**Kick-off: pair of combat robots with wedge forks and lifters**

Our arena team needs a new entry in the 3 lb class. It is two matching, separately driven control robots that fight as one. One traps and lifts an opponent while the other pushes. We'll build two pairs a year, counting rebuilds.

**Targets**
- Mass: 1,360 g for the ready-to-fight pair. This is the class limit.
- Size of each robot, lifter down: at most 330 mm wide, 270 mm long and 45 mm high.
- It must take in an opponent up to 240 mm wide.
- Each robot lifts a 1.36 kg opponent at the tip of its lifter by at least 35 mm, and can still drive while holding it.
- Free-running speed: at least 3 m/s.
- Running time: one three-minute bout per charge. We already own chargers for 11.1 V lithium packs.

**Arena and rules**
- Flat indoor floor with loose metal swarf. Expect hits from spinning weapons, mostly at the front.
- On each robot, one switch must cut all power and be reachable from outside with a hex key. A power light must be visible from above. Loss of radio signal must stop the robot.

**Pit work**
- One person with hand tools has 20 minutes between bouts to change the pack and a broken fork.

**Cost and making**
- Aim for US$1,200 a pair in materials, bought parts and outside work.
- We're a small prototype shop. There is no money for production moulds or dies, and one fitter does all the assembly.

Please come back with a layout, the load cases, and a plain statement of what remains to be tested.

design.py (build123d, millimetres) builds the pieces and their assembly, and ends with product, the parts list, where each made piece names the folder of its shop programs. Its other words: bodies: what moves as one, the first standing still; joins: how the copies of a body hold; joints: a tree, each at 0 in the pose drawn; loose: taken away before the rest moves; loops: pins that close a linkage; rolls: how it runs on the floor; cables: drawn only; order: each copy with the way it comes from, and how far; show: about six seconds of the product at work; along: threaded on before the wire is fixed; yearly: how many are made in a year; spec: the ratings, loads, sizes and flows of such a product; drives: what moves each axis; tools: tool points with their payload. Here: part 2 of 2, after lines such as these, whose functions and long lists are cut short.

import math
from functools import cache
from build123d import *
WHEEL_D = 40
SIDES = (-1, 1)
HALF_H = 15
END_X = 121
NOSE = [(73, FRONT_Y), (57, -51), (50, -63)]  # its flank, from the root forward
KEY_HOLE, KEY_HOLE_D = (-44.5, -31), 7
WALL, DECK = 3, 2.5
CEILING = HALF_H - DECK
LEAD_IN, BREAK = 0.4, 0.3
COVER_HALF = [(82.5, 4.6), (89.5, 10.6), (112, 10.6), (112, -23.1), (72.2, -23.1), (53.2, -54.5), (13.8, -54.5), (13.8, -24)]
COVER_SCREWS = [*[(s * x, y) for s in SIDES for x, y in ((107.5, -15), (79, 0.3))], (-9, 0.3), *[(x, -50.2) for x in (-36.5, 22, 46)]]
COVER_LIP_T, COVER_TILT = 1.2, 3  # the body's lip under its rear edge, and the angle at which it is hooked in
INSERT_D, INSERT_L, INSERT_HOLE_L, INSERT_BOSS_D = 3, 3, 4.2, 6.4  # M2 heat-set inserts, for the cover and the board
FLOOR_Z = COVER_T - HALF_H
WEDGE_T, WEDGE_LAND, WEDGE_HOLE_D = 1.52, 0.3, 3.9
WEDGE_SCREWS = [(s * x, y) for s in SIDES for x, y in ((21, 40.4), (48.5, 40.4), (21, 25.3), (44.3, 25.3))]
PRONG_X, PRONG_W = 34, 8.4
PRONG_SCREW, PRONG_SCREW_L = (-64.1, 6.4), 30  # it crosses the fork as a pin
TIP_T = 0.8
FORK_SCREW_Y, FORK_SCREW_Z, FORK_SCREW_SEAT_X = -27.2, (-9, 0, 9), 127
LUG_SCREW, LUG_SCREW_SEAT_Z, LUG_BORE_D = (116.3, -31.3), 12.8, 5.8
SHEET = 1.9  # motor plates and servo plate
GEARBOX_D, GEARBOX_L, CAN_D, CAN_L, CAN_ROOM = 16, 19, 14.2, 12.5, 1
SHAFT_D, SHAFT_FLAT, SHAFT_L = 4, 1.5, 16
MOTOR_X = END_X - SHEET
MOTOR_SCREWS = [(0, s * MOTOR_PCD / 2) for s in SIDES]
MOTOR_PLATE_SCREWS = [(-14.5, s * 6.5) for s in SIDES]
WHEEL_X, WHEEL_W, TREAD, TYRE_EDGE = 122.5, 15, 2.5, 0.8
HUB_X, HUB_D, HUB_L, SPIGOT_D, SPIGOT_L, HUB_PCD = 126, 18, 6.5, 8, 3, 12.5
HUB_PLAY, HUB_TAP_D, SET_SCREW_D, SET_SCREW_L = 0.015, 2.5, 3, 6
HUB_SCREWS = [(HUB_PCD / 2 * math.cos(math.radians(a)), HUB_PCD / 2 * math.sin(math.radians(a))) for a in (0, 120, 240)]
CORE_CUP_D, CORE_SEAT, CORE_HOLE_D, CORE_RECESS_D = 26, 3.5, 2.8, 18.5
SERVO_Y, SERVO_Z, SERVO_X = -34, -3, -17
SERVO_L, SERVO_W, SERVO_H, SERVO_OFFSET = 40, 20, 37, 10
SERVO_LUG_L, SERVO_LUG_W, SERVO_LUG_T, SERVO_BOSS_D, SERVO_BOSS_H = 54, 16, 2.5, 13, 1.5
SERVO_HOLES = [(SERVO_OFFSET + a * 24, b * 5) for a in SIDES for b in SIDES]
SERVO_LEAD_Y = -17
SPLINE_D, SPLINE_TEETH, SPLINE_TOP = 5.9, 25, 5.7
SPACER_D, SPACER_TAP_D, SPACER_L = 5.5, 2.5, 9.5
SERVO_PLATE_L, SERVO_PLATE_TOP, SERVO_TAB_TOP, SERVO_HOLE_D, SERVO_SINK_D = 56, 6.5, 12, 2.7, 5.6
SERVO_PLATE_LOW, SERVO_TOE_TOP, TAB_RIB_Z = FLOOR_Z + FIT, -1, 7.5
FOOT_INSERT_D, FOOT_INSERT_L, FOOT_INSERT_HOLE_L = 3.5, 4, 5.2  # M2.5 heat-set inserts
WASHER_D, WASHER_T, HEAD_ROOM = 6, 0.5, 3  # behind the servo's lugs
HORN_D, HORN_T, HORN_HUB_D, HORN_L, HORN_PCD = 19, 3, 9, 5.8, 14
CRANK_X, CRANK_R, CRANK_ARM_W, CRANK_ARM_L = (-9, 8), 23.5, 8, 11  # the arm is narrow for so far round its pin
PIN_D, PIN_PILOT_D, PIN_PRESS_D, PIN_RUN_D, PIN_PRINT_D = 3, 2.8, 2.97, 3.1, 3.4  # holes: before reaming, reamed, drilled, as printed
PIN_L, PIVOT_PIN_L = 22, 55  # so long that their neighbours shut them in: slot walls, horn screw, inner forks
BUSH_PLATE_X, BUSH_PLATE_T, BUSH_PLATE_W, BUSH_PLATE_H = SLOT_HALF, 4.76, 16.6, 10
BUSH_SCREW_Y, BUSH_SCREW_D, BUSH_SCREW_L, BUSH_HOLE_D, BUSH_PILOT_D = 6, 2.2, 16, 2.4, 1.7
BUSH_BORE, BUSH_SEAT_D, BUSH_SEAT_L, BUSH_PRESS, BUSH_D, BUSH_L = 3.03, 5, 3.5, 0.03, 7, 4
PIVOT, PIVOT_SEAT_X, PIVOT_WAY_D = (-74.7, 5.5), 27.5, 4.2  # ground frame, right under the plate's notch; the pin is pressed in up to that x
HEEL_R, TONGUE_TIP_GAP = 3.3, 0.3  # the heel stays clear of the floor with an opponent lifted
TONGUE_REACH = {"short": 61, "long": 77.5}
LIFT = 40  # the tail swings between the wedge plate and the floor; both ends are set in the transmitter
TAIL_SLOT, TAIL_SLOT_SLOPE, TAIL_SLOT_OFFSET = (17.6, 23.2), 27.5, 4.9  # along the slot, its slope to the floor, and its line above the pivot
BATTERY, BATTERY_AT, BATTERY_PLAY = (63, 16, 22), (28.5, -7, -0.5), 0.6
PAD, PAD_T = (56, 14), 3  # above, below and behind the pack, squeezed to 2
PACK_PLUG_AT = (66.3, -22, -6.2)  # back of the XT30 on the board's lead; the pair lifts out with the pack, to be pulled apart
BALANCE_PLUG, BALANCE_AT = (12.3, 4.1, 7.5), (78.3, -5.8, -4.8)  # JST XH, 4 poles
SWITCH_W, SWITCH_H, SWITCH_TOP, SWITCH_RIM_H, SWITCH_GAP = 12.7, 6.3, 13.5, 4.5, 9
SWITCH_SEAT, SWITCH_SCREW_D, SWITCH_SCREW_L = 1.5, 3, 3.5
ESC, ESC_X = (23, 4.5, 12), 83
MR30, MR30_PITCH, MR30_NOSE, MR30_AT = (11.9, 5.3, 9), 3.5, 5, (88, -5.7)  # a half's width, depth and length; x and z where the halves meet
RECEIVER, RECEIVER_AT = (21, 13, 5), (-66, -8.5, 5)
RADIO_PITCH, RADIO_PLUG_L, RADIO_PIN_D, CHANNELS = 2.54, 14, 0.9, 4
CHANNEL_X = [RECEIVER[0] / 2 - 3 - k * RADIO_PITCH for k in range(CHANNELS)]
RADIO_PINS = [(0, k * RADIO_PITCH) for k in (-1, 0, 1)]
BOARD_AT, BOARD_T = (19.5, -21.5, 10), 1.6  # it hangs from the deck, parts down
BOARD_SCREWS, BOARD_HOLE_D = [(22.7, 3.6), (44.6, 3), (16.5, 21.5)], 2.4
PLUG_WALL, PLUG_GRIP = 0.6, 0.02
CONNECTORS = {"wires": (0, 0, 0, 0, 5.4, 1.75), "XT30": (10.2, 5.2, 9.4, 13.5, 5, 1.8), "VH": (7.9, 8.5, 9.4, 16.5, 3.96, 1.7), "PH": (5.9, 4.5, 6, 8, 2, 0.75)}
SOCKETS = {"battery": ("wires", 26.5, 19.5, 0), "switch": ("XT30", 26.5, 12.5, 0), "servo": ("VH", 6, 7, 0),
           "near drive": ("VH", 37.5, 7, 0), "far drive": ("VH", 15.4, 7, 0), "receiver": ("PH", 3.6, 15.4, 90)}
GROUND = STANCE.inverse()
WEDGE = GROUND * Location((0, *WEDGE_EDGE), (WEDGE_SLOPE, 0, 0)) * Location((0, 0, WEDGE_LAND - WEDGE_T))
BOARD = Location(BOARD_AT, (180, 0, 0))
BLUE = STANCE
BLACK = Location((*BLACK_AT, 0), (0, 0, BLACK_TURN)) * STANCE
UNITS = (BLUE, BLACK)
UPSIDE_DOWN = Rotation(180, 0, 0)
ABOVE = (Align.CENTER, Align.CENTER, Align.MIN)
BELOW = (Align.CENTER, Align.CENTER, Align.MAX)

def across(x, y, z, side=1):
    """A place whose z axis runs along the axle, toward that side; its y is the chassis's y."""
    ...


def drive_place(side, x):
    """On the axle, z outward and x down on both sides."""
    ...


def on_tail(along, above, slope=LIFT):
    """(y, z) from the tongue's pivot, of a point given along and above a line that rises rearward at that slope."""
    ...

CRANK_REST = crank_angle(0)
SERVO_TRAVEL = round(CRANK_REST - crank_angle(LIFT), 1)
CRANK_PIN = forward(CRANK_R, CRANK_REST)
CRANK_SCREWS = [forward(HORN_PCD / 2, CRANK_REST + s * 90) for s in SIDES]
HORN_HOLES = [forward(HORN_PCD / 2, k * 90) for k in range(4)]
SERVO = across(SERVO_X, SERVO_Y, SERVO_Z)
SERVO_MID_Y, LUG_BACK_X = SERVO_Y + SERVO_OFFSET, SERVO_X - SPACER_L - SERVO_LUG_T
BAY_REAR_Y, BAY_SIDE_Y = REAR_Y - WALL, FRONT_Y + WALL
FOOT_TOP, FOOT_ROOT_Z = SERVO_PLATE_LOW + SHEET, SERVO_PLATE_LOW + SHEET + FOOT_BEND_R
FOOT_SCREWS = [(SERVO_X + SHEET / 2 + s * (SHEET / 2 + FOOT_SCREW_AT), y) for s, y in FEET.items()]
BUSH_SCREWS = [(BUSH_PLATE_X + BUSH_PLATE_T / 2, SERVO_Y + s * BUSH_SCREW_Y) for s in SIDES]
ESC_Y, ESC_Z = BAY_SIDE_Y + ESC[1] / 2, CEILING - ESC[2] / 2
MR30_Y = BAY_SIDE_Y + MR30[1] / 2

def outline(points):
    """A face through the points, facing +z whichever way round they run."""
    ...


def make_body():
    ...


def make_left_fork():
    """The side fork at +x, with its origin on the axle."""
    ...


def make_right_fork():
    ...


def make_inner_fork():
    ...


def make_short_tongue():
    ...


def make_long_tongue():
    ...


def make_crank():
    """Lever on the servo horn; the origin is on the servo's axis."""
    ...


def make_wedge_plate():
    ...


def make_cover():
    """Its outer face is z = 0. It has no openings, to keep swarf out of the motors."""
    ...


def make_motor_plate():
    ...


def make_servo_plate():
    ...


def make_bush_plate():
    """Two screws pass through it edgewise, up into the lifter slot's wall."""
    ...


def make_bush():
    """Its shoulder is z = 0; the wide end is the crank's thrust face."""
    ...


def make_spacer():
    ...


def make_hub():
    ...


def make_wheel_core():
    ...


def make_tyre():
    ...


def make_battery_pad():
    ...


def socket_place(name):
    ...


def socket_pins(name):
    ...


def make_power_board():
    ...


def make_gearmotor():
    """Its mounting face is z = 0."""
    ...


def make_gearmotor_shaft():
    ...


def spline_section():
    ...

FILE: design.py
def make_servo():
    """Its top face is z = 0, the output on the z axis, the case's length along y."""
    with BuildPart() as servo:
        with BuildSketch():
            with Locations((0, SERVO_OFFSET)):
                RectangleRounded(SERVO_W, SERVO_L, 1.5)
        extrude(amount=-SERVO_H)
        with BuildSketch(Plane.XY.offset(-SPACER_L)):
            with Locations((0, SERVO_OFFSET)):
                RectangleRounded(SERVO_LUG_W, SERVO_LUG_L, 1.5)
            with Locations(*[(z, y) for y, z in SERVO_HOLES]):
                Circle(2, mode=Mode.SUBTRACT)
        extrude(amount=-SERVO_LUG_T)
        Cylinder(SERVO_BOSS_D / 2, SERVO_BOSS_H, align=ABOVE)
        with Locations(*[(s * SERVO_W / 2, SERVO_OFFSET + 9, -z) for s in SIDES for z in range(16, 32, 3)]):  # cooling grooves
            Box(1.2, 17, 1.2, mode=Mode.SUBTRACT)
        with Locations((0, SERVO_LEAD_Y - SERVO_Y, -SERVO_H)):  # lead grommet
            Box(6, 6, 1, align=BELOW)
        with Locations((0, 0, -3)):  # room of the output shaft and its gear
            Cylinder(SPLINE_D / 2 + 0.07, 10, align=ABOVE, mode=Mode.SUBTRACT)
            Cylinder(8, 4.1, align=BELOW, mode=Mode.SUBTRACT)
    return servo.part


def make_servo_output():
    with BuildPart() as output:
        with Locations((0, 0, -3.05)):
            Cylinder(7.9, 4, align=BELOW)
            Cylinder(SPLINE_D / 2 + 0.05, 3.05 + SERVO_BOSS_H, align=ABOVE)
        extrude(spline_section(), SPLINE_TOP, dir=(0, 0, 1))
        with Locations((0, 0, SPLINE_TOP)):
            Cylinder(3 / 2, 6, align=BELOW, mode=Mode.SUBTRACT)
    return output.part


def make_horn():
    """Its outer face is z = 0."""
    with BuildPart() as horn:
        Cylinder(HORN_D / 2, HORN_T, align=BELOW)
        Cylinder(HORN_HUB_D / 2, HORN_L, align=BELOW)
        with BuildSketch(Plane.XY.offset(SERVO_X + SPLINE_TOP - CRANK_X[0])):
            add(spline_section())
        extrude(amount=-HORN_L, mode=Mode.SUBTRACT)
        Hole(1.6)
        with Locations(*HORN_HOLES):
            Hole(3 / 2)
    return horn.part


def make_battery():
    with BuildPart() as pack:
        Box(*BATTERY)
        fillet(pack.edges().filter_by(Axis.X), 1.5)
    return pack.part


def make_balance_plug():
    """Its leads leave at -z."""
    with BuildPart() as plug:
        Box(*BALANCE_PLUG)
        chamfer(plug.edges().group_by(Axis.Z)[-1], BREAK)
    return plug.part


def make_switch():
    """Its top is z = 0."""
    with BuildPart() as switch:
        Box(SWITCH_W, SWITCH_W, SWITCH_H, align=BELOW)
        Cylinder(2.5, SWITCH_SEAT, align=BELOW, mode=Mode.SUBTRACT)
        Cylinder(SWITCH_SCREW_D / 2, SWITCH_H - 0.5, align=BELOW, mode=Mode.SUBTRACT)
    return switch.part


def make_switch_screw():
    r = SWITCH_SCREW_D / 2
    return fastener([(2.35, 2.6), (2.35, 0), (r, 0), (r, -SWITCH_SCREW_L)], (2.6, 2.4, 1.6))


def make_controller():
    with BuildPart() as esc:
        Box(*ESC)
        fillet(esc.edges().filter_by(Axis.X), 1)
    return esc.part


def make_receiver():
    """Its header face is z = 0, the pins point to +z."""
    with BuildPart() as receiver:
        Box(*RECEIVER, align=BELOW)
        with Locations(*[(x, 0) for x in CHANNEL_X]), Locations(*RADIO_PINS):
            Cylinder(RADIO_PIN_D / 2, 6, align=ABOVE)
    return receiver.part


def make_radio_plug():
    with BuildPart() as plug:
        with BuildSketch() as section:
            Rectangle(RADIO_PITCH - 0.14, 3 * RADIO_PITCH + 0.3)
            chamfer(section.vertices().group_by(Axis.X)[0], 0.5)  # the key
        extrude(amount=RADIO_PLUG_L)
        with Locations(*RADIO_PINS):
            Cylinder(RADIO_PIN_D / 2, 6.5, align=ABOVE, mode=Mode.SUBTRACT)
    return plug.part


def keyed(width, depth):
    """A connector's section, with two corners cut so that it mates one way round."""
    w, d, key = width / 2, depth / 2, depth / 4
    return outline([(w, -d), (w, d), (key - w, d), (-w, d - key), (-w, key - d), (key - w, -d)])


def make_socket(kind, legs=True):
    """With legs for the board, or without for a lead."""
    width, depth, height, _, pitch, hole = CONNECTORS[kind]
    with BuildPart() as socket:
        extrude(keyed(width, depth), height, dir=(0, 0, 1))
        with BuildSketch(Plane.XY.offset(height)):
            add(keyed(width - 2 * PLUG_WALL, depth - 2 * PLUG_WALL))
        extrude(amount=-0.6 * height, mode=Mode.SUBTRACT)
        if legs:
            with Locations(*[(s * pitch / 2, 0) for s in SIDES]):
                Cylinder(hole / 2 - 0.05, BOARD_T + 1.4, align=BELOW)
    return socket.part


def make_plug(kind):
    width, depth, height, mated, _, _ = CONNECTORS[kind]
    with BuildPart() as plug:
        with BuildSketch(Plane.XY.offset(height)):
            add(keyed(width, depth))
        extrude(amount=mated - height)
        with BuildSketch(Plane.XY.offset(height)):
            add(keyed(width - 2 * PLUG_WALL + 2 * PLUG_GRIP, depth - 2 * PLUG_WALL + 2 * PLUG_GRIP))
        extrude(amount=-0.55 * height)
    return plug.part


def make_motor_socket():
    """The controller's half of the MR30; the halves meet at z = 0."""
    width, depth, length = MR30
    with BuildPart() as socket:
        extrude(keyed(width, depth), length, dir=(0, 0, 1))
        extrude(keyed(width - 2 * PLUG_WALL, depth - 2 * PLUG_WALL), MR30_NOSE + LEAD_IN, dir=(0, 0, 1), mode=Mode.SUBTRACT)
    return socket.part


def make_motor_plug():
    width, depth, length = MR30
    with BuildPart() as plug:
        extrude(keyed(width, depth), length, dir=(0, 0, -1))
        extrude(keyed(width - 2 * PLUG_WALL + 2 * PLUG_GRIP, depth - 2 * PLUG_WALL + 2 * PLUG_GRIP), MR30_NOSE, dir=(0, 0, 1))
    return plug.part


def fastener(profile, socket=None):
    """A screw or pin revolved from (r, z) points; socket: its top, size across flats and depth."""
    with BuildPart() as part:
        with BuildSketch(Plane.XZ):
            add(outline([(0, profile[0][1]), *profile, (0, profile[-1][1])]))
        revolve(axis=Axis.Z)
        if socket:
            with BuildSketch(Plane.XY.offset(socket[0])):
                RegularPolygon(socket[1] / 2, 6, major_radius=False)
            extrude(amount=-socket[2], mode=Mode.SUBTRACT)
    return part.part


def make_countersunk_screw(d, length):
    return fastener([(d, 0), (d / 2, -d / 2), (d / 2, 1.2 * d - length), (0.1, -length)], (0, 0.65 * d, 0.4 * d))


def make_flat_head_screw(d, length):
    head, key = 1.12 * d, {2: 1.3, 2.5: 1.5}[d]
    return fastener([(head, 0), (d / 2, d / 2 - head), (d / 2, BREAK - length), (d / 2 - BREAK, -length)], (0, key, 0.36 * d))


def make_tapping_screw(d, length):
    return fastener([(0.62 * d, 0.83 * d), (0.95 * d, 0.48 * d), (0.95 * d, 0), (d / 2, 0), (d / 2, 0.8 * d - length), (0.1 * d, -length)], (0.83 * d, 0.65 * d, 0.45 * d))


def make_button_screw(d, length):
    head, high, key = {2.5: (2.35, 1.4, 1.5), 3: (2.85, 1.65, 2)}[d]
    return fastener([(0.48 * head, high), (0.91 * head, 0.4 * high), (head, 0.15 * high), (head, 0), (d / 2, 0), (d / 2, BREAK - length), (d / 2 - BREAK, -length)], (high, key, 1))


def make_cap_screw():
    return fastener([(1.75, 2), (1.9, 1.8), (1.9, 0), (1, 0), (1, -4.75), (0.75, -5)], (2, 1.5, 1))


def make_set_screw():
    r = SET_SCREW_D / 2
    return fastener([(r, 0), (r, BREAK - SET_SCREW_L), (r - BREAK, -SET_SCREW_L)], (0, r, 2))


def make_washer():
    with BuildPart() as washer:
        Cylinder(WASHER_D / 2, WASHER_T, align=ABOVE)
        Hole(SERVO_HOLE_D / 2)
    return washer.part


def make_insert(outside, length):
    with BuildPart() as insert:
        Cylinder(outside / 2, length, align=BELOW)
        Hole((outside - 1) / 2)
    return insert.part


def make_pin(length):
    r = PIN_D / 2
    return fastener([(r - BREAK, length), (r, length - BREAK), (r, BREAK), (r - BREAK, 0)])


# ======== Places in the chassis frame
UPRIGHT = Rotation(0, 90, 0) * Rotation(0, 0, 90)  # a plate whose x and y are the chassis's y and z
CRANK = Location((0, SERVO_Y, SERVO_Z))
SPLINE_TURN = Rotation(0, 0, -CRANK_REST)
TONGUE = GROUND * Location((0, *PIVOT))
RECEIVER_PLACE = Location(RECEIVER_AT) * UPSIDE_DOWN
PACK_PLUG = Location(PACK_PLUG_AT) * Rotation(-90, 0, 0) * Rotation(0, 0, 90)  # it mates along y, with the XT30's chamfered end, which is minus, up
PADS = [Location((*BATTERY_AT[:2], CEILING - PAD_T)), Location((*BATTERY_AT[:2], FLOOR_Z)), Location((BATTERY_AT[0], BAY_REAR_Y, BATTERY_AT[2]), (90, 0, 0))]
INSERTS = [*[BOARD * Location(at) for at in BOARD_SCREWS], *[Location((x, y, FLOOR_Z)) * UPSIDE_DOWN for x, y in COVER_SCREWS]]


def sockets_of(kind):
    return [BOARD * socket_place(name) for name in SOCKETS if SOCKETS[name][0] == kind]


def motor_plate_place(side):
    return across(side * MOTOR_X, 0, 0, side) * Rotation(0, 0, 90)


def motor_plug_place(side):
    return Location((0, MR30_Y, MR30_AT[1])) * drive_place(side, MR30_AT[0])


if __name__ == "__main__":
    body, left_fork, right_fork, inner_fork = make_body(), make_left_fork(), make_right_fork(), make_inner_fork()
    short_tongue, long_tongue, crank, wedge_plate, cover = make_short_tongue(), make_long_tongue(), make_crank(), make_wedge_plate(), make_cover()
    motor_plate, servo_plate, bush_plate, bush, spacer = make_motor_plate(), make_servo_plate(), make_bush_plate(), make_bush(), make_spacer()
    hub, wheel_core, tyre, battery_pad, power_board = make_hub(), make_wheel_core(), make_tyre(), make_battery_pad(), make_power_board()
    gearmotor, gearmotor_shaft, servo, servo_output, horn = make_gearmotor(), make_gearmotor_shaft(), make_servo(), make_servo_output(), make_horn()
    battery, switch, switch_screw, controller = make_battery(), make_switch(), make_switch_screw(), make_controller()
    receiver, radio_plug = make_receiver(), make_radio_plug()
    xt30_socket, vh_socket, ph_socket = make_socket("XT30"), make_socket("VH"), make_socket("PH")
    xt30_plug, vh_plug, ph_plug = make_plug("XT30"), make_plug("VH"), make_plug("PH")
    motor_socket, motor_plug = make_motor_socket(), make_motor_plug()
    battery_socket, balance_plug = make_socket("XT30", legs=False), make_balance_plug()
    bush_screw, foot_insert = make_tapping_screw(BUSH_SCREW_D, BUSH_SCREW_L), make_insert(FOOT_INSERT_D, FOOT_INSERT_L)
    plate_screw, prong_screw = make_countersunk_screw(3, 10), make_countersunk_screw(3, PRONG_SCREW_L)
    cover_screw, spacer_screw = make_flat_head_screw(2, 5), make_flat_head_screw(2.5, 6)
    fork_screw, tenon_screw = make_countersunk_screw(3, 25), make_tapping_screw(2.9, 25)
    wheel_screw, servo_screw, horn_screw, crank_screw = make_button_screw(2.5, 10), make_button_screw(2.5, 6), make_button_screw(3, 6), make_button_screw(3, 20)
    cap_screw, set_screw, washer, insert = make_cap_screw(), make_set_screw(), make_washer(), make_insert(INSERT_D, INSERT_L)
    crank_pin, pivot_pin = make_pin(PIN_L), make_pin(PIVOT_PIN_L)

    assembly = Compound(children=[
        BLUE * body,  # Blue body-1
        BLACK * body,  # Black body-1
        BLUE * left_fork,  # Pink left fork-1
        BLUE * right_fork,  # Pink right fork-1
        BLACK * left_fork,  # Amber left fork-1
        BLACK * right_fork,  # Amber right fork-1
        *[u * across(s * FORK_SCREW_SEAT_X, FORK_SCREW_Y, z, s) * fork_screw for u in UNITS for s in SIDES for z in FORK_SCREW_Z],  # Fork screw
        *[u * Location((s * LUG_SCREW[0], LUG_SCREW[1], LUG_SCREW_SEAT_Z)) * tenon_screw for u in UNITS for s in SIDES],  # Tenon screw
        *[u * GROUND * Location((s * PRONG_X, 0, 0)) * inner_fork for u in UNITS for s in SIDES],  # Inner fork
        *[u * GROUND * across(s * NOSE[-1][0], *PRONG_SCREW, s) * prong_screw for u in UNITS for s in SIDES],  # Inner fork screw
        *[u * WEDGE * wedge_plate for u in UNITS],  # Wedge plate
        *[u * WEDGE * Location((x, y, WEDGE_T)) * plate_screw for u in UNITS for x, y in WEDGE_SCREWS],  # Wedge screw
        *[u * Location((0, 0, -HALF_H)) * cover for u in UNITS],  # Cover
        *[u * Location((x, y, -HALF_H)) * UPSIDE_DOWN * cover_screw for u in UNITS for x, y in COVER_SCREWS],  # Cover screw
        *[u * drive_place(s, MOTOR_X) * gearmotor for u in UNITS for s in SIDES],  # Gearmotor
        *[u * drive_place(s, MOTOR_X) * gearmotor_shaft for u in UNITS for s in SIDES],  # Gearmotor shaft
        *[u * motor_plate_place(s) * motor_plate for u in UNITS for s in SIDES],  # Motor plate
        *[u * across(s * END_X, y, z, s) * cap_screw for u in UNITS for s in SIDES for y, z in MOTOR_SCREWS],  # Motor screw
        *[u * across(s * END_X, y, z, s) * plate_screw for u in UNITS for s in SIDES for y, z in MOTOR_PLATE_SCREWS],  # Motor plate screw
        *[u * drive_place(s, HUB_X) * hub for u in UNITS for s in SIDES],  # Hub
        *[u * Location((s * (HUB_X + HUB_L / 2), 0, SHAFT_FLAT + SET_SCREW_L)) * set_screw for u in UNITS for s in SIDES],  # Set screw
        *[BLUE * drive_place(s, WHEEL_X) * wheel_core for s in SIDES],  # Red wheel core
        *[BLACK * drive_place(s, WHEEL_X) * wheel_core for s in SIDES],  # Black wheel core
        *[BLUE * drive_place(s, WHEEL_X) * tyre for s in SIDES],  # Red tyre
        *[BLACK * drive_place(s, WHEEL_X) * tyre for s in SIDES],  # Grey tyre
        *[u * drive_place(s, HUB_X + HUB_L + CORE_SEAT) * Location(at) * wheel_screw for u in UNITS for s in SIDES for at in HUB_SCREWS],  # Wheel screw
        *[u * SERVO * servo for u in UNITS],  # Servo
        *[u * SERVO * SPLINE_TURN * servo_output for u in UNITS],  # Servo output
        *[u * across(SERVO_X - SPACER_L, SERVO_Y + y, SERVO_Z + z) * spacer for u in UNITS for y, z in SERVO_HOLES],  # Spacer
        *[u * across(LUG_BACK_X, SERVO_Y + y, SERVO_Z + z, -1) * washer for u in UNITS for y, z in SERVO_HOLES],  # Washer
        *[u * across(LUG_BACK_X - WASHER_T, SERVO_Y + y, SERVO_Z + z, -1) * servo_screw for u in UNITS for y, z in SERVO_HOLES],  # Servo screw
        *[u * Location((SERVO_X, SERVO_Y, SERVO_Z)) * UPRIGHT * servo_plate for u in UNITS],  # Servo plate
        *[u * across(SERVO_X + SHEET, SERVO_Y + y, SERVO_Z + z) * spacer_screw for u in UNITS for y, z in SERVO_HOLES],  # Spacer screw
        *[u * Location((x, y, FOOT_TOP)) * UPSIDE_DOWN * foot_insert for u in UNITS for x, y in FOOT_SCREWS],  # Foot insert
        *[u * Location((x, y, SERVO_PLATE_LOW)) * UPSIDE_DOWN * spacer_screw for u in UNITS for x, y in FOOT_SCREWS],  # Foot screw
        *[u * across(CRANK_X[0], SERVO_Y, SERVO_Z) * SPLINE_TURN * horn for u in UNITS],  # Horn
        *[u * across(CRANK_X[0], SERVO_Y, SERVO_Z) * horn_screw for u in UNITS],  # Horn screw
        *[u * CRANK * crank for u in UNITS],  # Crank
        *[u * CRANK * across(CRANK_X[1], y, z) * crank_screw for u in UNITS for y, z in CRANK_SCREWS],  # Crank screw
        *[u * CRANK * across(-PIN_L / 2, *CRANK_PIN) * crank_pin for u in UNITS],  # Crank pin
        *[u * CRANK * across(BUSH_PLATE_X + BUSH_SEAT_L - PIN_L, 0, 0) * crank_pin for u in UNITS],  # Journal pin
        *[u * Location((BUSH_PLATE_X, SERVO_Y, SERVO_Z)) * UPRIGHT * bush_plate for u in UNITS],  # Bush plate
        *[u * across(BUSH_PLATE_X, SERVO_Y, SERVO_Z) * bush for u in UNITS],  # Bush
        *[u * Location((x, y, SERVO_Z - BUSH_PLATE_H / 2)) * UPSIDE_DOWN * bush_screw for u in UNITS for x, y in BUSH_SCREWS],  # Bush screw
        BLUE * TONGUE * short_tongue,  # Short tongue-1
        BLACK * TONGUE * long_tongue,  # Long tongue-1
        *[u * GROUND * across(-PIVOT_PIN_L / 2, *PIVOT) * pivot_pin for u in UNITS],  # Pivot pin
        *[u * Location(BATTERY_AT) * battery for u in UNITS],  # Battery
        *[u * at * battery_pad for u in UNITS for at in PADS],  # Battery pad
        *[u * PACK_PLUG * battery_socket for u in UNITS],  # Battery socket
        *[u * PACK_PLUG * xt30_plug for u in UNITS],  # Battery plug
        *[u * Location(BALANCE_AT) * balance_plug for u in UNITS],  # Balance plug
        *[u * Location((*KEY_HOLE, SWITCH_TOP)) * switch for u in UNITS],  # Switch
        *[u * Location((*KEY_HOLE, SWITCH_TOP - SWITCH_SEAT)) * switch_screw for u in UNITS],  # Switch screw
        *[u * Location((s * ESC_X, ESC_Y, ESC_Z)) * controller for u in UNITS for s in SIDES],  # Speed controller
        *[u * motor_plug_place(s) * motor_socket for u in UNITS for s in SIDES],  # Motor socket
        *[u * motor_plug_place(s) * motor_plug for u in UNITS for s in SIDES],  # Motor plug
        *[u * RECEIVER_PLACE * receiver for u in UNITS],  # Receiver
        *[u * RECEIVER_PLACE * Location((x, 0)) * radio_plug for u in UNITS for x in CHANNEL_X],  # Radio plug
        *[u * BOARD * power_board for u in UNITS],  # Power board
        *[u * at * insert for u in UNITS for at in INSERTS],  # Insert
        *[u * BOARD * Location((x, y, BOARD_T)) * cap_screw for u in UNITS for x, y in BOARD_SCREWS],  # Board screw
        *[u * at * xt30_socket for u in UNITS for at in sockets_of("XT30")],  # XT30 socket
        *[u * at * xt30_plug for u in UNITS for at in sockets_of("XT30")],  # XT30 plug
        *[u * at * vh_socket for u in UNITS for at in sockets_of("VH")],  # VH socket
        *[u * at * vh_plug for u in UNITS for at in sockets_of("VH")],  # VH plug
        *[u * at * ph_socket for u in UNITS for at in sockets_of("PH")],  # PH socket
        *[u * at * ph_plug for u in UNITS for at in sockets_of("PH")],  # PH plug
    ])


# ======== Wiring, the same in both units
# Rail BAT, 11.1 V from the 3S pack, 20 A peak: by a keyed XT30 on a flying lead to the board's 20 A fuse, and on to the screw switch, which is the stop and cuts everything.
# The pack is a bare hobby pack. It is changed after each bout and charged outside the robot, through its XT30 and its balance plug.
# Rail VSW, 11.1 V behind the switch: by JST VH (10 A) to each 20 A speed controller (8 A peak) and to the servo (4 A peak).
# A suppressor diode across VSW takes the braking spikes, and blows the fuse if the supply is reversed.
# Rail 5 V, 0.1 A, from the board's regulator: by JST PH to the receiver, and to the power light, which shines up through the deck.
# Each drive motor has three phase leads, by MR30, from its controller, which also brakes it and stops it when the pack runs low.
# A motor bears 2.5 A continuously; its tyre slips at under 2 A. Receiver channels 1 and 2 go to the controllers, 3 to the servo,
# whose driver and position sensor are inside its case. No lead passes a joint. The wires are 18, 22 and 24 AWG in PTFE.
# The harness is laid into the hooks under the deck before the lifter goes in. The servo's own leads are taped to its case and come in with it.
MAIN_D, POWER_D, THIN_D = 2, 1.4, 1.1
LOW_Z, UPPER_Z, SERVO_LEAD_Z = FLOOR_Z + 1, (9.3, 11.4), (7.8, 9.3)  # levels along the cover, in the hooks, and on the servo
LANE = {"switch": -21.4, "far drive": -19.65, "signal": -18.35, "servo": -16}  # y behind the slot
RAMP_X = (-3, 2)  # where the two layers have climbed to the deck
POLES = ("black rubber", "red rubber")


def plug_ends(name):
    """Where a plug's two wires leave it, the one at lower x first."""
    mated = CONNECTORS[SOCKETS[name][0]][3]
    return sorted(tuple((BOARD * Location((p.X, p.Y, BOARD_T + mated))).position) for p in socket_pins(name))

def leads():
    """(diameter, finish, corner points) of each lead."""
    out = []
    esc_in, esc_out = ESC_X - ESC[0] / 2, ESC_X + ESC[0] / 2
    pack_x, servo_x = BATTERY_AT[0] + BATTERY[0] / 2, SERVO_X - SERVO_H - 1
    pair_x, socket_y, pair_z = PACK_PLUG_AT
    plug_y, pitch = socket_y + CONNECTORS["XT30"][3], CONNECTORS["XT30"][4]
    for k, finish in enumerate(POLES):
        # XT30: minus at the chamfered end, plus at the square one. The board's minus lead passes in front of its plus lead to get there
        z, exit_y, exit_z, turn_y, corner = pair_z + (0.5 - k) * pitch, (-2.4, 0)[k], (9.3, 4.5)[k], (-1.7, 1.7)[k], ((54, -47), (59, -40))[k]
        out.append((MAIN_D, finish, [(pack_x, exit_y, exit_z), (pair_x, exit_y, exit_z), (pair_x, turn_y, z), (pair_x, plug_y, z)]))
        x, y, top = plug_ends("battery")[k]
        out.append((MAIN_D, finish, [(x, y, top), (x, y, z), (*corner, z), (pair_x, -27, z), (pair_x, socket_y, z)]))
        z, ramp = UPPER_Z[k], RAMP_X[k]
        x, y, top = plug_ends("switch")[k]
        low, lane, pole = top - 3.1 * MAIN_D, LANE["switch"], KEY_HOLE[1] + 2.5 - 5 * k
        out.append((MAIN_D, POLES[1], [(x, y, top), (x, y, low), (x, lane, low), (ramp + 6, lane, z), (-22, lane, z), (-32 + 3 * k, pole, 10.3), (KEY_HOLE[0] + SWITCH_W / 2, pole, 10.3)]))
        x, y, top = plug_ends("far drive")[k]
        lane = LANE["far drive"]
        out.append((POWER_D, finish, [(x, y, top), (x, y, LOW_Z), (x, lane, LOW_Z), (ramp, lane, z), (-esc_in, lane, z)]))
        x, y, top = plug_ends("near drive")[k]
        out.append((POWER_D, finish, [(x, y, top), (x, y, LOW_Z), (x, lane, LOW_Z), (x, lane, 5.5 - 2.5 * k), (esc_in, lane, 5.5 - 2.5 * k)]))
        x, y, top = plug_ends("servo")[k]
        z, lane, bend, end = SERVO_LEAD_Z[k], LANE["servo"], servo_x - 4.5 - 2 * k, SERVO_Z + 1 - 2 * k
        out.append((POWER_D, finish, [(x, y, top), (x, y, LOW_Z), (x, -19.2 + 1.7 * k, LOW_Z), (3.5 + 3.5 * k, -17.3 + 0.8 * k, -5), (-8 + 3 * k, lane, z), (bend, lane, z), (bend, lane, end), (servo_x, lane, end)]))
    # Balance lead
    x, y, z = BALANCE_AT[0], BALANCE_AT[1], BALANCE_AT[2] - BALANCE_PLUG[2] / 2
    low = z - 3.3 * THIN_D
    out.append((THIN_D, "white rubber", [(x, y, z), (x, y, low), (69.3, y, low), (69.3, y, 5), (pack_x, y, 5)]))
    # Flat leads to the receiver: the servo's channel, 5 V, and the two drives' channels
    plug_z, rx_y, lane = RECEIVER_AT[2] - RADIO_PLUG_L, RECEIVER_AT[1], LANE["signal"]
    low = plug_z - 3.3 * THIN_D
    (x, y0, top), (_, y1, _) = plug_ends("receiver")
    y = (y0 + y1) / 2
    starts = [("orange rubber", [(servo_x, lane, SERVO_Z)]),
              (POLES[1], [(x, y, top), (x, y, -7), (19.8, y + 4.5, -7), (19.8, lane, -7), (RAMP_X[0] - 2, lane, UPPER_Z[0])]),
              ("white rubber", [(esc_in, lane, UPPER_Z[1])]), ("white rubber", [(-esc_in, lane, 2.5)])]
    for (finish, start), channel in zip(starts, CHANNEL_X):
        x = RECEIVER_AT[0] + channel
        out.append((THIN_D, finish, [*start, (x, lane, start[-1][2]), (x, lane, low), (x, rx_y, low), (x, rx_y, plug_z)]))
    # Phase leads: from the controller down to its socket, and from the plug back along the shroud to the motor's base, in line with the lead groove
    base_x, bend = MOTOR_X - GEARBOX_L - 1.5, 3.2 * THIN_D
    socket_x, plug_x, back_y = MR30_AT[0] + MR30[2], MR30_AT[0] - MR30[2], MR30_Y + 2 * bend
    for s in SIDES:
        for k, finish in zip((-1, 0, 1), ("black rubber", "yellow rubber", "blue rubber")):
            high, z, turn = ESC_Z + 1.5 + 3 * k, MR30_AT[1] - k * MR30_PITCH, socket_x + bend + (k + 1) * (THIN_D + 0.2)
            out.append((THIN_D, finish, [(s * esc_out, MR30_Y, high), (s * turn, MR30_Y, high), (s * turn, MR30_Y, z), (s * socket_x, MR30_Y, z)]))
            root = -k * (THIN_D + 0.3)
            out.append((THIN_D, finish, [(s * plug_x, MR30_Y, z), (s * (plug_x - bend), MR30_Y, z), (s * (plug_x - bend), back_y, z), (s * (plug_x + 2), back_y, z),
                                         (s * (base_x - 6), back_y, root), (s * base_x, back_y, root), (s * base_x, -math.sqrt(CAN_D ** 2 / 4 - root ** 2), root)]))
    return out


def rounded(corners, r):
    """(point, direction) at both ends of a lead and where each bend of radius r begins and ends."""
    points = [Vector(p) for p in corners]
    ways = [(b - a).normalized() for a, b in zip(points, points[1:])]
    stations = [(points[0], ways[0])]
    for p, a, b in zip(points[1:], ways, ways[1:]):
        reach = r * math.tan(math.radians(a.get_angle(b)) / 2)
        stations += [(p - a * reach, a), (p + b * reach, b)]
    stations.append((points[-1], ways[-1]))
    kept = [stations[0]]
    for station in stations[1:-1]:
        if min((station[0] - kept[-1][0]).length, (station[0] - points[-1]).length) > 0.8:
            kept.append(station)
    return [*kept, stations[-1]]


# ======== Product
COLOURS = ("blue", "black")
OWN = [dict(body="Blue body-1", forks=("Pink right fork-1", "Pink left fork-1"), core="Red wheel core", tyre="Red tyre", tongue="Short tongue-1", reach="short"),
       dict(body="Black body-1", forks=("Amber right fork-1", "Amber left fork-1"), core="Black wheel core", tyre="Grey tyre", tongue="Long tongue-1", reach="long")]
WHEELS = ("right wheel", "left wheel")  # as the robot faces, toward -y
PER_UNIT = {"Fork screw": 6, "Tenon screw": 2, "Inner fork": 2, "Inner fork screw": 2, "Wedge plate": 1, "Wedge screw": 8, "Cover": 1, "Cover screw": 8,
            "Gearmotor": 2, "Gearmotor shaft": 2, "Motor plate": 2, "Motor screw": 4, "Motor plate screw": 4, "Hub": 2, "Set screw": 2, "Wheel screw": 6,
            "Servo": 1, "Servo output": 1, "Spacer": 4, "Washer": 4, "Servo screw": 4, "Servo plate": 1, "Spacer screw": 4, "Horn": 1, "Horn screw": 1, "Crank": 1, "Crank screw": 2,
            "Crank pin": 1, "Journal pin": 1, "Bush plate": 1, "Bush": 1, "Bush screw": 2, "Foot insert": 2, "Foot screw": 2, "Pivot pin": 1,
            "Battery": 1, "Battery pad": len(PADS), "Battery socket": 1, "Battery plug": 1, "Balance plug": 1, "Switch": 1, "Switch screw": 1,
            "Speed controller": 2, "Motor socket": 2, "Motor plug": 2, "Receiver": 1, "Radio plug": CHANNELS, "Power board": 1, "Insert": len(INSERTS), "Board screw": 3,
            "XT30 socket": 1, "XT30 plug": 1, "VH socket": 3, "VH plug": 3, "PH socket": 1, "PH plug": 1}


def copies(unit, *pieces, side=None):
    """The copies of these pieces in one unit, or on one side of it (0 is -x)."""
    names = []
    for piece in pieces:
        own = [f"{piece}-{unit * PER_UNIT[piece] + k + 1}" for k in range(PER_UNIT[piece])]
        names += own if side is None else own[side * len(own) // 2:(side + 1) * len(own) // 2]
    return names


def one(unit, piece, side=None):
    return copies(unit, piece, side=side)[0]


def point(frame, at):
    return [round(v, 4) for v in (frame * Location(Vector(at))).position]


def way(frame, direction):
    return [round(v, 6) for v in (frame * Location(Vector(direction))).position - frame.position]


def wheel_copies(unit, side):
    return f"{OWN[unit]['core']}-{side + 1}", f"{OWN[unit]['tyre']}-{side + 1}"


def unit_bodies(u):
    colour, own = COLOURS[u], OWN[u]
    moving = {f"{colour} {wheel}": [*wheel_copies(u, k), *copies(u, "Gearmotor shaft", "Hub", "Set screw", "Wheel screw", side=k)] for k, wheel in enumerate(WHEELS)}
    moving[f"{colour} crank"] = copies(u, "Servo output", "Horn", "Horn screw", "Crank", "Crank screw", "Crank pin", "Journal pin")
    moving[f"{colour} tongue"] = [own["tongue"]]
    taken = {name for names in moving.values() for name in names}
    return {f"{colour} chassis": [own["body"], *own["forks"], *[name for name in copies(u, *PER_UNIT) if name not in taken]], **moving}


def unit_joints(u):
    colour, frame = COLOURS[u], UNITS[u]
    hinge = dict(type="hinge", on=f"{colour} chassis", axis=way(frame, (1, 0, 0)))
    return [*[dict(hinge, name=f"{colour} {wheel}", moves=f"{colour} {wheel}", at=point(frame, (s * (WHEEL_X + WHEEL_W / 2), 0, 0))) for s, wheel in zip(SIDES, WHEELS)],
            dict(hinge, name=f"{colour} lifter", moves=f"{colour} crank", at=point(frame, (0, SERVO_Y, SERVO_Z)), range=[0, SERVO_TRAVEL]),
            dict(hinge, name=f"{colour} tongue", moves=f"{colour} tongue", at=point(frame * TONGUE, (0, 0, 0)), axis=way(frame, (-1, 0, 0)))]


def unit_joins(u):
    body, board = OWN[u]["body"], one(u, "Power board")
    plugs, sockets = copies(u, "XT30 plug", "VH plug", "PH plug"), copies(u, "XT30 socket", "VH socket", "PH socket")
    return [*[[*reversed(wheel_copies(u, k)), "overmould"] for k in (0, 1)],
            # The inserts are knurled, and are melted in
            *[[insert, body, "press"] for insert in copies(u, "Insert", "Foot insert")],
            *[[pin, one(u, "Crank"), "press"] for pin in copies(u, "Crank pin", "Journal pin")],
            [one(u, "Bush"), one(u, "Bush plate"), "press"], [one(u, "Pivot pin"), body, "press"],
            *[[held, body, "snap"] for held in copies(u, "Motor socket", "Receiver", "Battery socket", "Balance plug")],
            *[[pad, on, "glue"] for pad, on in zip(copies(u, "Battery pad"), (body, one(u, "Battery"), body))],
            *[[socket, board, "solder"] for socket in sockets],
            # Plugs hold by their sprung contacts, the VH also by a latch, and pull out by hand
            *[[plug, socket, "press"] for plug, socket in zip([*plugs, *copies(u, "Motor plug", "Battery plug")], [*sockets, *copies(u, "Motor socket", "Battery socket")])],
            *[[plug, one(u, "Receiver"), "press"] for plug in copies(u, "Radio plug")]]


def unit_order(u):
    """Machine screws get threadlocker, but not the switch's and those in inserts."""
    colour, own, frame = COLOURS[u], OWN[u], UNITS[u]
    up, down, out = way(frame, (0, 0, 1)), way(frame, (0, 0, -1)), [way(frame, (s, 0, 0)) for s in SIDES]

    def put(names, source, travel):
        return {"put": [names] if isinstance(names, str) else names, "from": source, "travel": travel}

    def group(name, first, steps, source, travel):
        return [{"group": f"{colour} {name}", "steps": [{"put": first}, *steps]}, put(f"@{colour} {name}", source, travel)]

    steps = [{"put": [own["body"]]}, put(copies(u, "Insert", "Foot insert"), down, 30)]
    pads, (servo_plug, *drive_plugs) = copies(u, "Battery pad"), copies(u, "VH plug")
    for k in (0, 1):
        steps += group(f"drive {k + 1}", copies(u, "Gearmotor", "Gearmotor shaft", side=k),
                       [put(one(u, "Motor plate", k), out[k], 20), put(copies(u, "Motor screw", side=k), out[k], 20)], out[k], 40)
        steps.append(put(copies(u, "Motor plate screw", side=k), out[k], 20))
    # The electrics and their harness go in while the bay is empty
    steps += group("board", [one(u, "Power board")], [put(copies(u, "XT30 socket", "VH socket", "PH socket"), down, 15)], down, 35)
    steps += [put(copies(u, "Board screw"), down, 35), put(copies(u, "Switch", "Switch screw"), down, 35), put(copies(u, "Speed controller", "Receiver"), down, 35),
              put([*copies(u, "XT30 plug", "PH plug"), *drive_plugs], down, 25), put([pads[0], pads[2]], down, 35)]
    for k in (0, 1):
        # Each plug is on its lead beforehand, and the motor's goes in ahead of it through the gearbox bore
        steps += group(f"motor lead {k + 1}", [one(u, "Motor socket", k)], [put(one(u, "Motor plug", k), out[1 - k], 10)], down, 20)
    steps += group("lifter", copies(u, "Servo", "Servo output"), [
        put(copies(u, "Spacer"), out[1], 20), put(copies(u, "Washer"), out[0], 45), put(copies(u, "Servo screw"), out[0], 45),
        put(one(u, "Servo plate"), out[1], 15), put(copies(u, "Spacer screw"), out[1], 15),
        put(one(u, "Horn"), out[1], 10), put(one(u, "Horn screw"), out[1], 10),
        *group("linkage", [one(u, "Crank")], [put(one(u, "Journal pin"), out[1], 20), put(own["tongue"], way(frame * GROUND, (0, *on_tail(-1, 0))), 30),
                                              put(one(u, "Crank pin"), out[1], 25)], out[1], 25),
        put(copies(u, "Crank screw"), out[1], 30),
        *group("outer bearing", [one(u, "Bush plate")], [put(one(u, "Bush"), out[0], 10)], out[1], 15)], down, 40)
    steps += [put(one(u, "Pivot pin"), out[1], 85), put(copies(u, "Foot screw", "Bush screw"), down, 25), put(copies(u, "Inner fork"), way(frame * GROUND, (0, -1, 0)), 35)]
    steps += [put(one(u, "Inner fork screw", k), out[k], 35) for k in (0, 1)]
    steps += [put(servo_plug, down, 25), put(copies(u, "Radio plug")[::2], down, 30), put(copies(u, "Radio plug")[1::2], down, 30)]
    for k in (0, 1):
        core, tyre = wheel_copies(u, k)
        steps += [put(one(u, "Hub", k), out[k], 15), put(one(u, "Set screw", k), up, 20),
                  *group(f"wheel {k + 1}", [core], [{"put": [tyre], "in_place": "poured"}], out[k], 20), put(copies(u, "Wheel screw", side=k), out[k], 15),
                  put(own["forks"][k], out[k], 30), put(copies(u, "Fork screw", side=k), out[k], 55)]
    slope = way(frame * WEDGE, (0, 0, 1))
    steps += [put(copies(u, "Tenon screw"), up, 35), put(one(u, "Wedge plate"), slope, 30), put(copies(u, "Wedge screw"), slope, 20),
              *group("pack", [one(u, "Battery")], [put(pads[1], down, 10)], down, 35),
              *group("pack lead", [one(u, "Battery socket")], [put(one(u, "Battery plug"), way(frame, (0, 1, 0)), 10)], down, 20), put(one(u, "Balance plug"), down, 20),
              # The cover slides under the body's lip at a tilt, and swings shut
              {"put": [one(u, "Cover")], "turn": {"at": point(frame, (0, max(y for _, y in COVER_HALF), FLOOR_Z)), "axis": out[1], "angle": COVER_TILT},
               "path": [way(frame * Rotation(COVER_TILT, 0, 0), (0, -WALL, 0)), way(frame, (0, 0, -15))]},
              put(copies(u, "Cover screw"), down, 15)]
    return steps


def printed(folder, colour):
    return {"folder": folder, "material": "PA12", "finish": f"{colour} plastic"}


def thread(d, pitch, start, end, male=False):
    return {"male": male, "d": d, "pitch": pitch, "from": list(start), "to": list(end)}


PINK, AMBER, BLACK_PRINT = "#f7587f", "#c98c36", "#1c1c1e"
GEARMOTOR = "brushless gear motor 16 mm, 29:1, 1106 4500 rpm/V, 11.1 V 8 A peak, 4 mm D shaft"
SERVO_UNIT = "standard steel-geared servo 40 x 20 x 37, 7.4 to 17.4 V, 4.0 N m and 4 A at 11.1 V, 25T spline"
SWITCH_UNIT = "screw power switch 12.7 x 12.7, 40 A"
ALUMINIUM = {"material": "aluminium 6061-T6", "finish": "aluminium"}
APART = Vector(way(BLUE * GROUND, (0, -1, 0))) - Vector(way(BLACK * GROUND, (0, -1, 0)))
RUN_UP = 150
OPPONENT_KG, SERVO_RATED = 1.36, 1.3
OPPONENT_N = 9.81 * OPPONENT_KG


def tongue_tip(u):
    return point(UNITS[u] * TONGUE, (0, -TONGUE_REACH[OWN[u]["reach"]], TONGUE_TIP_GAP + TIP_T - PIVOT[1]))


def drive_to(distance):
    turn = round(math.degrees(distance / (WHEEL_D / 2)), 1)
    return {"roll": distance, "black travel": round(-distance * APART.length, 1), **{f"black {wheel}": turn for wheel in WHEELS}}


product = {
    "name": "A pair of combat robots with wedge forks and lifters",
    "yearly": 2,
    "pieces": {
        "Blue body": printed("body", "#20306e"), "Black body": printed("body", BLACK_PRINT),
        "Pink left fork": printed("left_fork", PINK), "Pink right fork": printed("right_fork", PINK),
        "Amber left fork": printed("left_fork", AMBER), "Amber right fork": printed("right_fork", AMBER),
        "Inner fork": printed("inner_fork", BLACK_PRINT), "Crank": printed("crank", PINK),
        "Short tongue": printed("short_tongue", PINK), "Long tongue": printed("long_tongue", PINK),
        "Red wheel core": printed("wheel_core", "#b01e2d"), "Black wheel core": printed("wheel_core", BLACK_PRINT),
        "Red tyre": {"folder": "tyre", "material": "silicone", "finish": "#a8555c rubber"}, "Grey tyre": {"folder": "tyre", "material": "silicone", "finish": "#8c8874 rubber"},
        "Wedge plate": {"folder": "wedge_plate", "material": "wear steel 450 HB", "finish": "steel"},  # bright and oiled
        "Cover": {"folder": "cover", "material": "acetal (POM)", "finish": "black plastic"},
        "Motor plate": {"folder": "motor_plate", **ALUMINIUM},
        "Servo plate": {"folder": "servo_plate", "material": "aluminium 5052-H32", "finish": "aluminium"},
        "Bush plate": {"folder": "bush_plate", **ALUMINIUM},
        "Spacer": {"folder": "spacer", **ALUMINIUM},
        "Hub": {"folder": "hub", **ALUMINIUM},
        "Bush": {"folder": "bush", "material": "phosphor bronze", "finish": "bronze"},
        "Battery pad": {"folder": "battery_pad", "material": "foam", "finish": "dark grey foam"},
        "Power board": {"folder": "power_board", "material": "FR4", "finish": "green plastic"},
        "Gearmotor": {"bought": GEARMOTOR, "material": "steel", "finish": "steel", "grams": 26,
                      "threads": [thread(2, 0.4, (y, x, 0), (y, x, -4)) for x, y in MOTOR_SCREWS]},
        "Gearmotor shaft": {"bought": GEARMOTOR, "material": "steel", "finish": "steel", "grams": 4},
        "Servo": {"bought": SERVO_UNIT, "material": "aluminium", "finish": "black paint", "grams": 80},
        "Servo output": {"bought": SERVO_UNIT, "material": "steel", "finish": "steel", "grams": 8, "threads": [thread(3, 0.5, (0, 0, SPLINE_TOP), (0, 0, SPLINE_TOP - 6))]},
        "Horn": {"bought": "round steel servo horn 25T, 19 mm, four M3 on 14", "material": "steel", "finish": "blackened steel", "grams": 6.7,
                 "threads": [thread(3, 0.5, (x, y, 0), (x, y, -HORN_T)) for x, y in HORN_HOLES]},
        # A hard bout takes 250 mAh. The fuse guards the pack against a short, and the controllers' cut-off against running flat.
        "Battery": {"bought": "LiPo battery 3S 11.1 V 450 mAh 75C, long type, 63 x 16 x 22, with XT30 and JST XH balance leads", "material": "plastic", "finish": "#b8bcc2 plastic", "grams": 42},
        "Battery plug": {"bought": "XT30U cable plug, 30 A peak", "material": "brass and nylon", "finish": "yellow plastic", "grams": 0.9},
        "Battery socket": {"bought": "XT30U cable socket, 30 A peak", "material": "brass and nylon", "finish": "yellow plastic", "grams": 0.9},
        "Balance plug": {"bought": "JST XHP-4 plug, 3 A", "material": "brass and nylon", "finish": "white plastic", "grams": 0.4},
        "Switch": {"bought": SWITCH_UNIT, "material": "plastic", "finish": "black plastic", "grams": 1.7,
                   "threads": [thread(SWITCH_SCREW_D, 0.5, (0, 0, -SWITCH_SEAT), (0, 0, 0.5 - SWITCH_H))]},
        "Switch screw": {"bought": SWITCH_UNIT, "material": "steel", "finish": "steel", "grams": 0.5,
                         "threads": [thread(SWITCH_SCREW_D, 0.5, (0, 0, 0), (0, 0, -SWITCH_SCREW_L), male=True)]},
        "Speed controller": {"bought": "reversible brushless speed controller 2-4S 20 A with low-voltage cut-off, sleeved", "material": "plastic", "finish": "#2f6fb5 plastic", "grams": 4},
        "Motor socket": {"bought": "MR30-F cable connector, 3 poles, 15 A", "material": "brass and nylon", "finish": "yellow plastic", "grams": 1.2},
        "Motor plug": {"bought": "MR30-M cable connector, 3 poles, 15 A", "material": "brass and nylon", "finish": "yellow plastic", "grams": 1.2},
        "Receiver": {"bought": "2.4 GHz receiver, 4 PWM channels, ceramic aerial, failsafe, 5 V 60 mA", "material": "plastic", "finish": "dark grey plastic", "grams": 3},
        "Radio plug": {"bought": "keyed radio plug, 3 poles at 2.54", "material": "plastic", "finish": "black plastic", "grams": 0.3},
        "XT30 socket": {"bought": "XT30UPB board connector, 30 A peak", "material": "brass and nylon", "finish": "yellow plastic", "grams": 0.9},
        "XT30 plug": {"bought": "XT30U cable plug, 30 A peak", "material": "brass and nylon", "finish": "yellow plastic", "grams": 0.9},
        "VH socket": {"bought": "JST B2P-VH header, 10 A", "material": "brass and nylon", "finish": "white plastic", "grams": 0.6},
        "VH plug": {"bought": "JST VHR-2N plug, 10 A", "material": "brass and nylon", "finish": "white plastic", "grams": 0.7},
        "PH socket": {"bought": "JST B2B-PH-K header, 2 A", "material": "brass and nylon", "finish": "white plastic", "grams": 0.1},
        "PH plug": {"bought": "JST PHR-2 plug, 2 A", "material": "brass and nylon", "finish": "white plastic", "grams": 0.1},
        # The WOOD screws are countersunk thread-forming screws for plastics, of the same sizes
        "Wedge screw": {"bought": "WOOD 3x10", "finish": "blackened steel"}, "Motor plate screw": {"bought": "WOOD 3x10", "finish": "blackened steel"},
        "Cover screw": {"bought": "ISO10642 M2x5"}, "Inner fork screw": {"bought": "WOOD 3x30"}, "Fork screw": {"bought": "WOOD 3x25"}, "Tenon screw": {"bought": "TAPPING 2.9x25"},
        "Insert": {"bought": "INSERT M2x3"}, "Board screw": {"bought": "ISO4762 M2x5"}, "Motor screw": {"bought": "ISO4762 M2x5"}, "Set screw": {"bought": "ISO4026 M3x6"},
        "Wheel screw": {"bought": "ISO7380 M2.5x10"}, "Horn screw": {"bought": "ISO7380 M3x6"},
        "Servo screw": {"bought": "ISO7380 M2.5x6"}, "Washer": {"bought": "ISO7089 M2.5"},
        "Foot screw": {"bought": "ISO10642 M2.5x6"}, "Foot insert": {"bought": "INSERT M2.5x4"}, "Bush screw": {"bought": "TAPPING 2.2x16"},
        "Spacer screw": {"bought": "ISO10642 M2.5x6"}, "Crank screw": {"bought": "ISO7380 M3x20"},
        "Crank pin": {"bought": "ISO2338 3x22"}, "Journal pin": {"bought": "ISO2338 3x22"}, "Pivot pin": {"bought": "ISO2338 3x55"},
    },
    "bodies": {**unit_bodies(0), **unit_bodies(1)},
    "joins": [*unit_joins(0), *unit_joins(1)],
    "joints": [*unit_joints(0),
               # Nothing joins the two units: the black one drives and steers freely on its own wheels
               {"name": "black travel", "type": "slide", "on": "blue chassis", "moves": "black chassis", "at": point(BLACK, (0, 0, 0)),
                "axis": [round(v, 6) for v in APART.normalized()], "range": [0, 200], "loose": True},
               *unit_joints(1)],
    "loops": [{"between": [f"{colour} tongue", f"{colour} crank"], "type": "slot", "at": point(frame * CRANK, (0, *CRANK_PIN)), "axis": way(frame, (1, 0, 0)),
               "along": way(frame * GROUND, (0, *on_tail(1, 0, TAIL_SLOT_SLOPE)))} for colour, frame in zip(COLOURS, UNITS)],
    "rolls": {"along": [0, -1, 0], "wheels": [[f"blue {wheel}", wheel_copies(0, k)[1]] for k, wheel in enumerate(WHEELS)]},
    "drives": [drive for u, colour in enumerate(COLOURS) for drive in (
        *[{"joint": f"{colour} {wheel}", "by": copies(u, "Gearmotor", "Gearmotor shaft", side=k), "rated": 0.1, "peak": 0.34, "speed": 10000} for k, wheel in enumerate(WHEELS)],
        {"joint": f"{colour} lifter", "by": copies(u, "Servo", "Servo output"), "rated": SERVO_RATED, "peak": 4.0, "speed": 430})],
    "tools": [{"on": own["tongue"], "at": tongue_tip(u), "payload_kg": OPPONENT_KG} for u, own in enumerate(OWN)],
    "cables": [{"d": d, "finish": finish, "through": [[f"{colour} chassis", point(frame, p), way(frame, w)] for p, w in rounded(corners, 3.1 * d)]}
               for colour, frame in zip(COLOURS, UNITS) for d, finish, corners in leads()],
    "order": [*unit_order(0), {"group": "black unit", "steps": unit_order(1)}, {"put": ["@black unit"], "from": [0, 0, 1], "travel": 50}],
    "show": [{"move": drive_to(-RUN_UP), "seconds": 1.5}, {"move": drive_to(0), "seconds": 1},
             {"move": {f"{colour} lifter": SERVO_TRAVEL for colour in COLOURS}, "seconds": 1},
             {"move": drive_to(-RUN_UP / 2), "seconds": 1}, {"move": {f"{colour} lifter": 0 for colour in COLOURS}, "seconds": 0.8}, {"move": drive_to(0), "seconds": 1}],
    "spec": {"grams": 1360, "volts": 11.1, "run_hours": 0.05,
             "work": [{"drive": f"{colour} lifter", "by": "motor", "out": f"{colour} tongue", "travel": LIFT,
                       "newtons": round(OPPONENT_N * TONGUE_REACH[own["reach"]]), "rated": 1000 * SERVO_RATED} for colour, own in zip(COLOURS, OWN)],
             "loads": [{"on": own["tongue"], "newtons": round(OPPONENT_N, 1), "way": [0, 0, -1], "at": tongue_tip(u)} for u, own in enumerate(OWN)]},
}
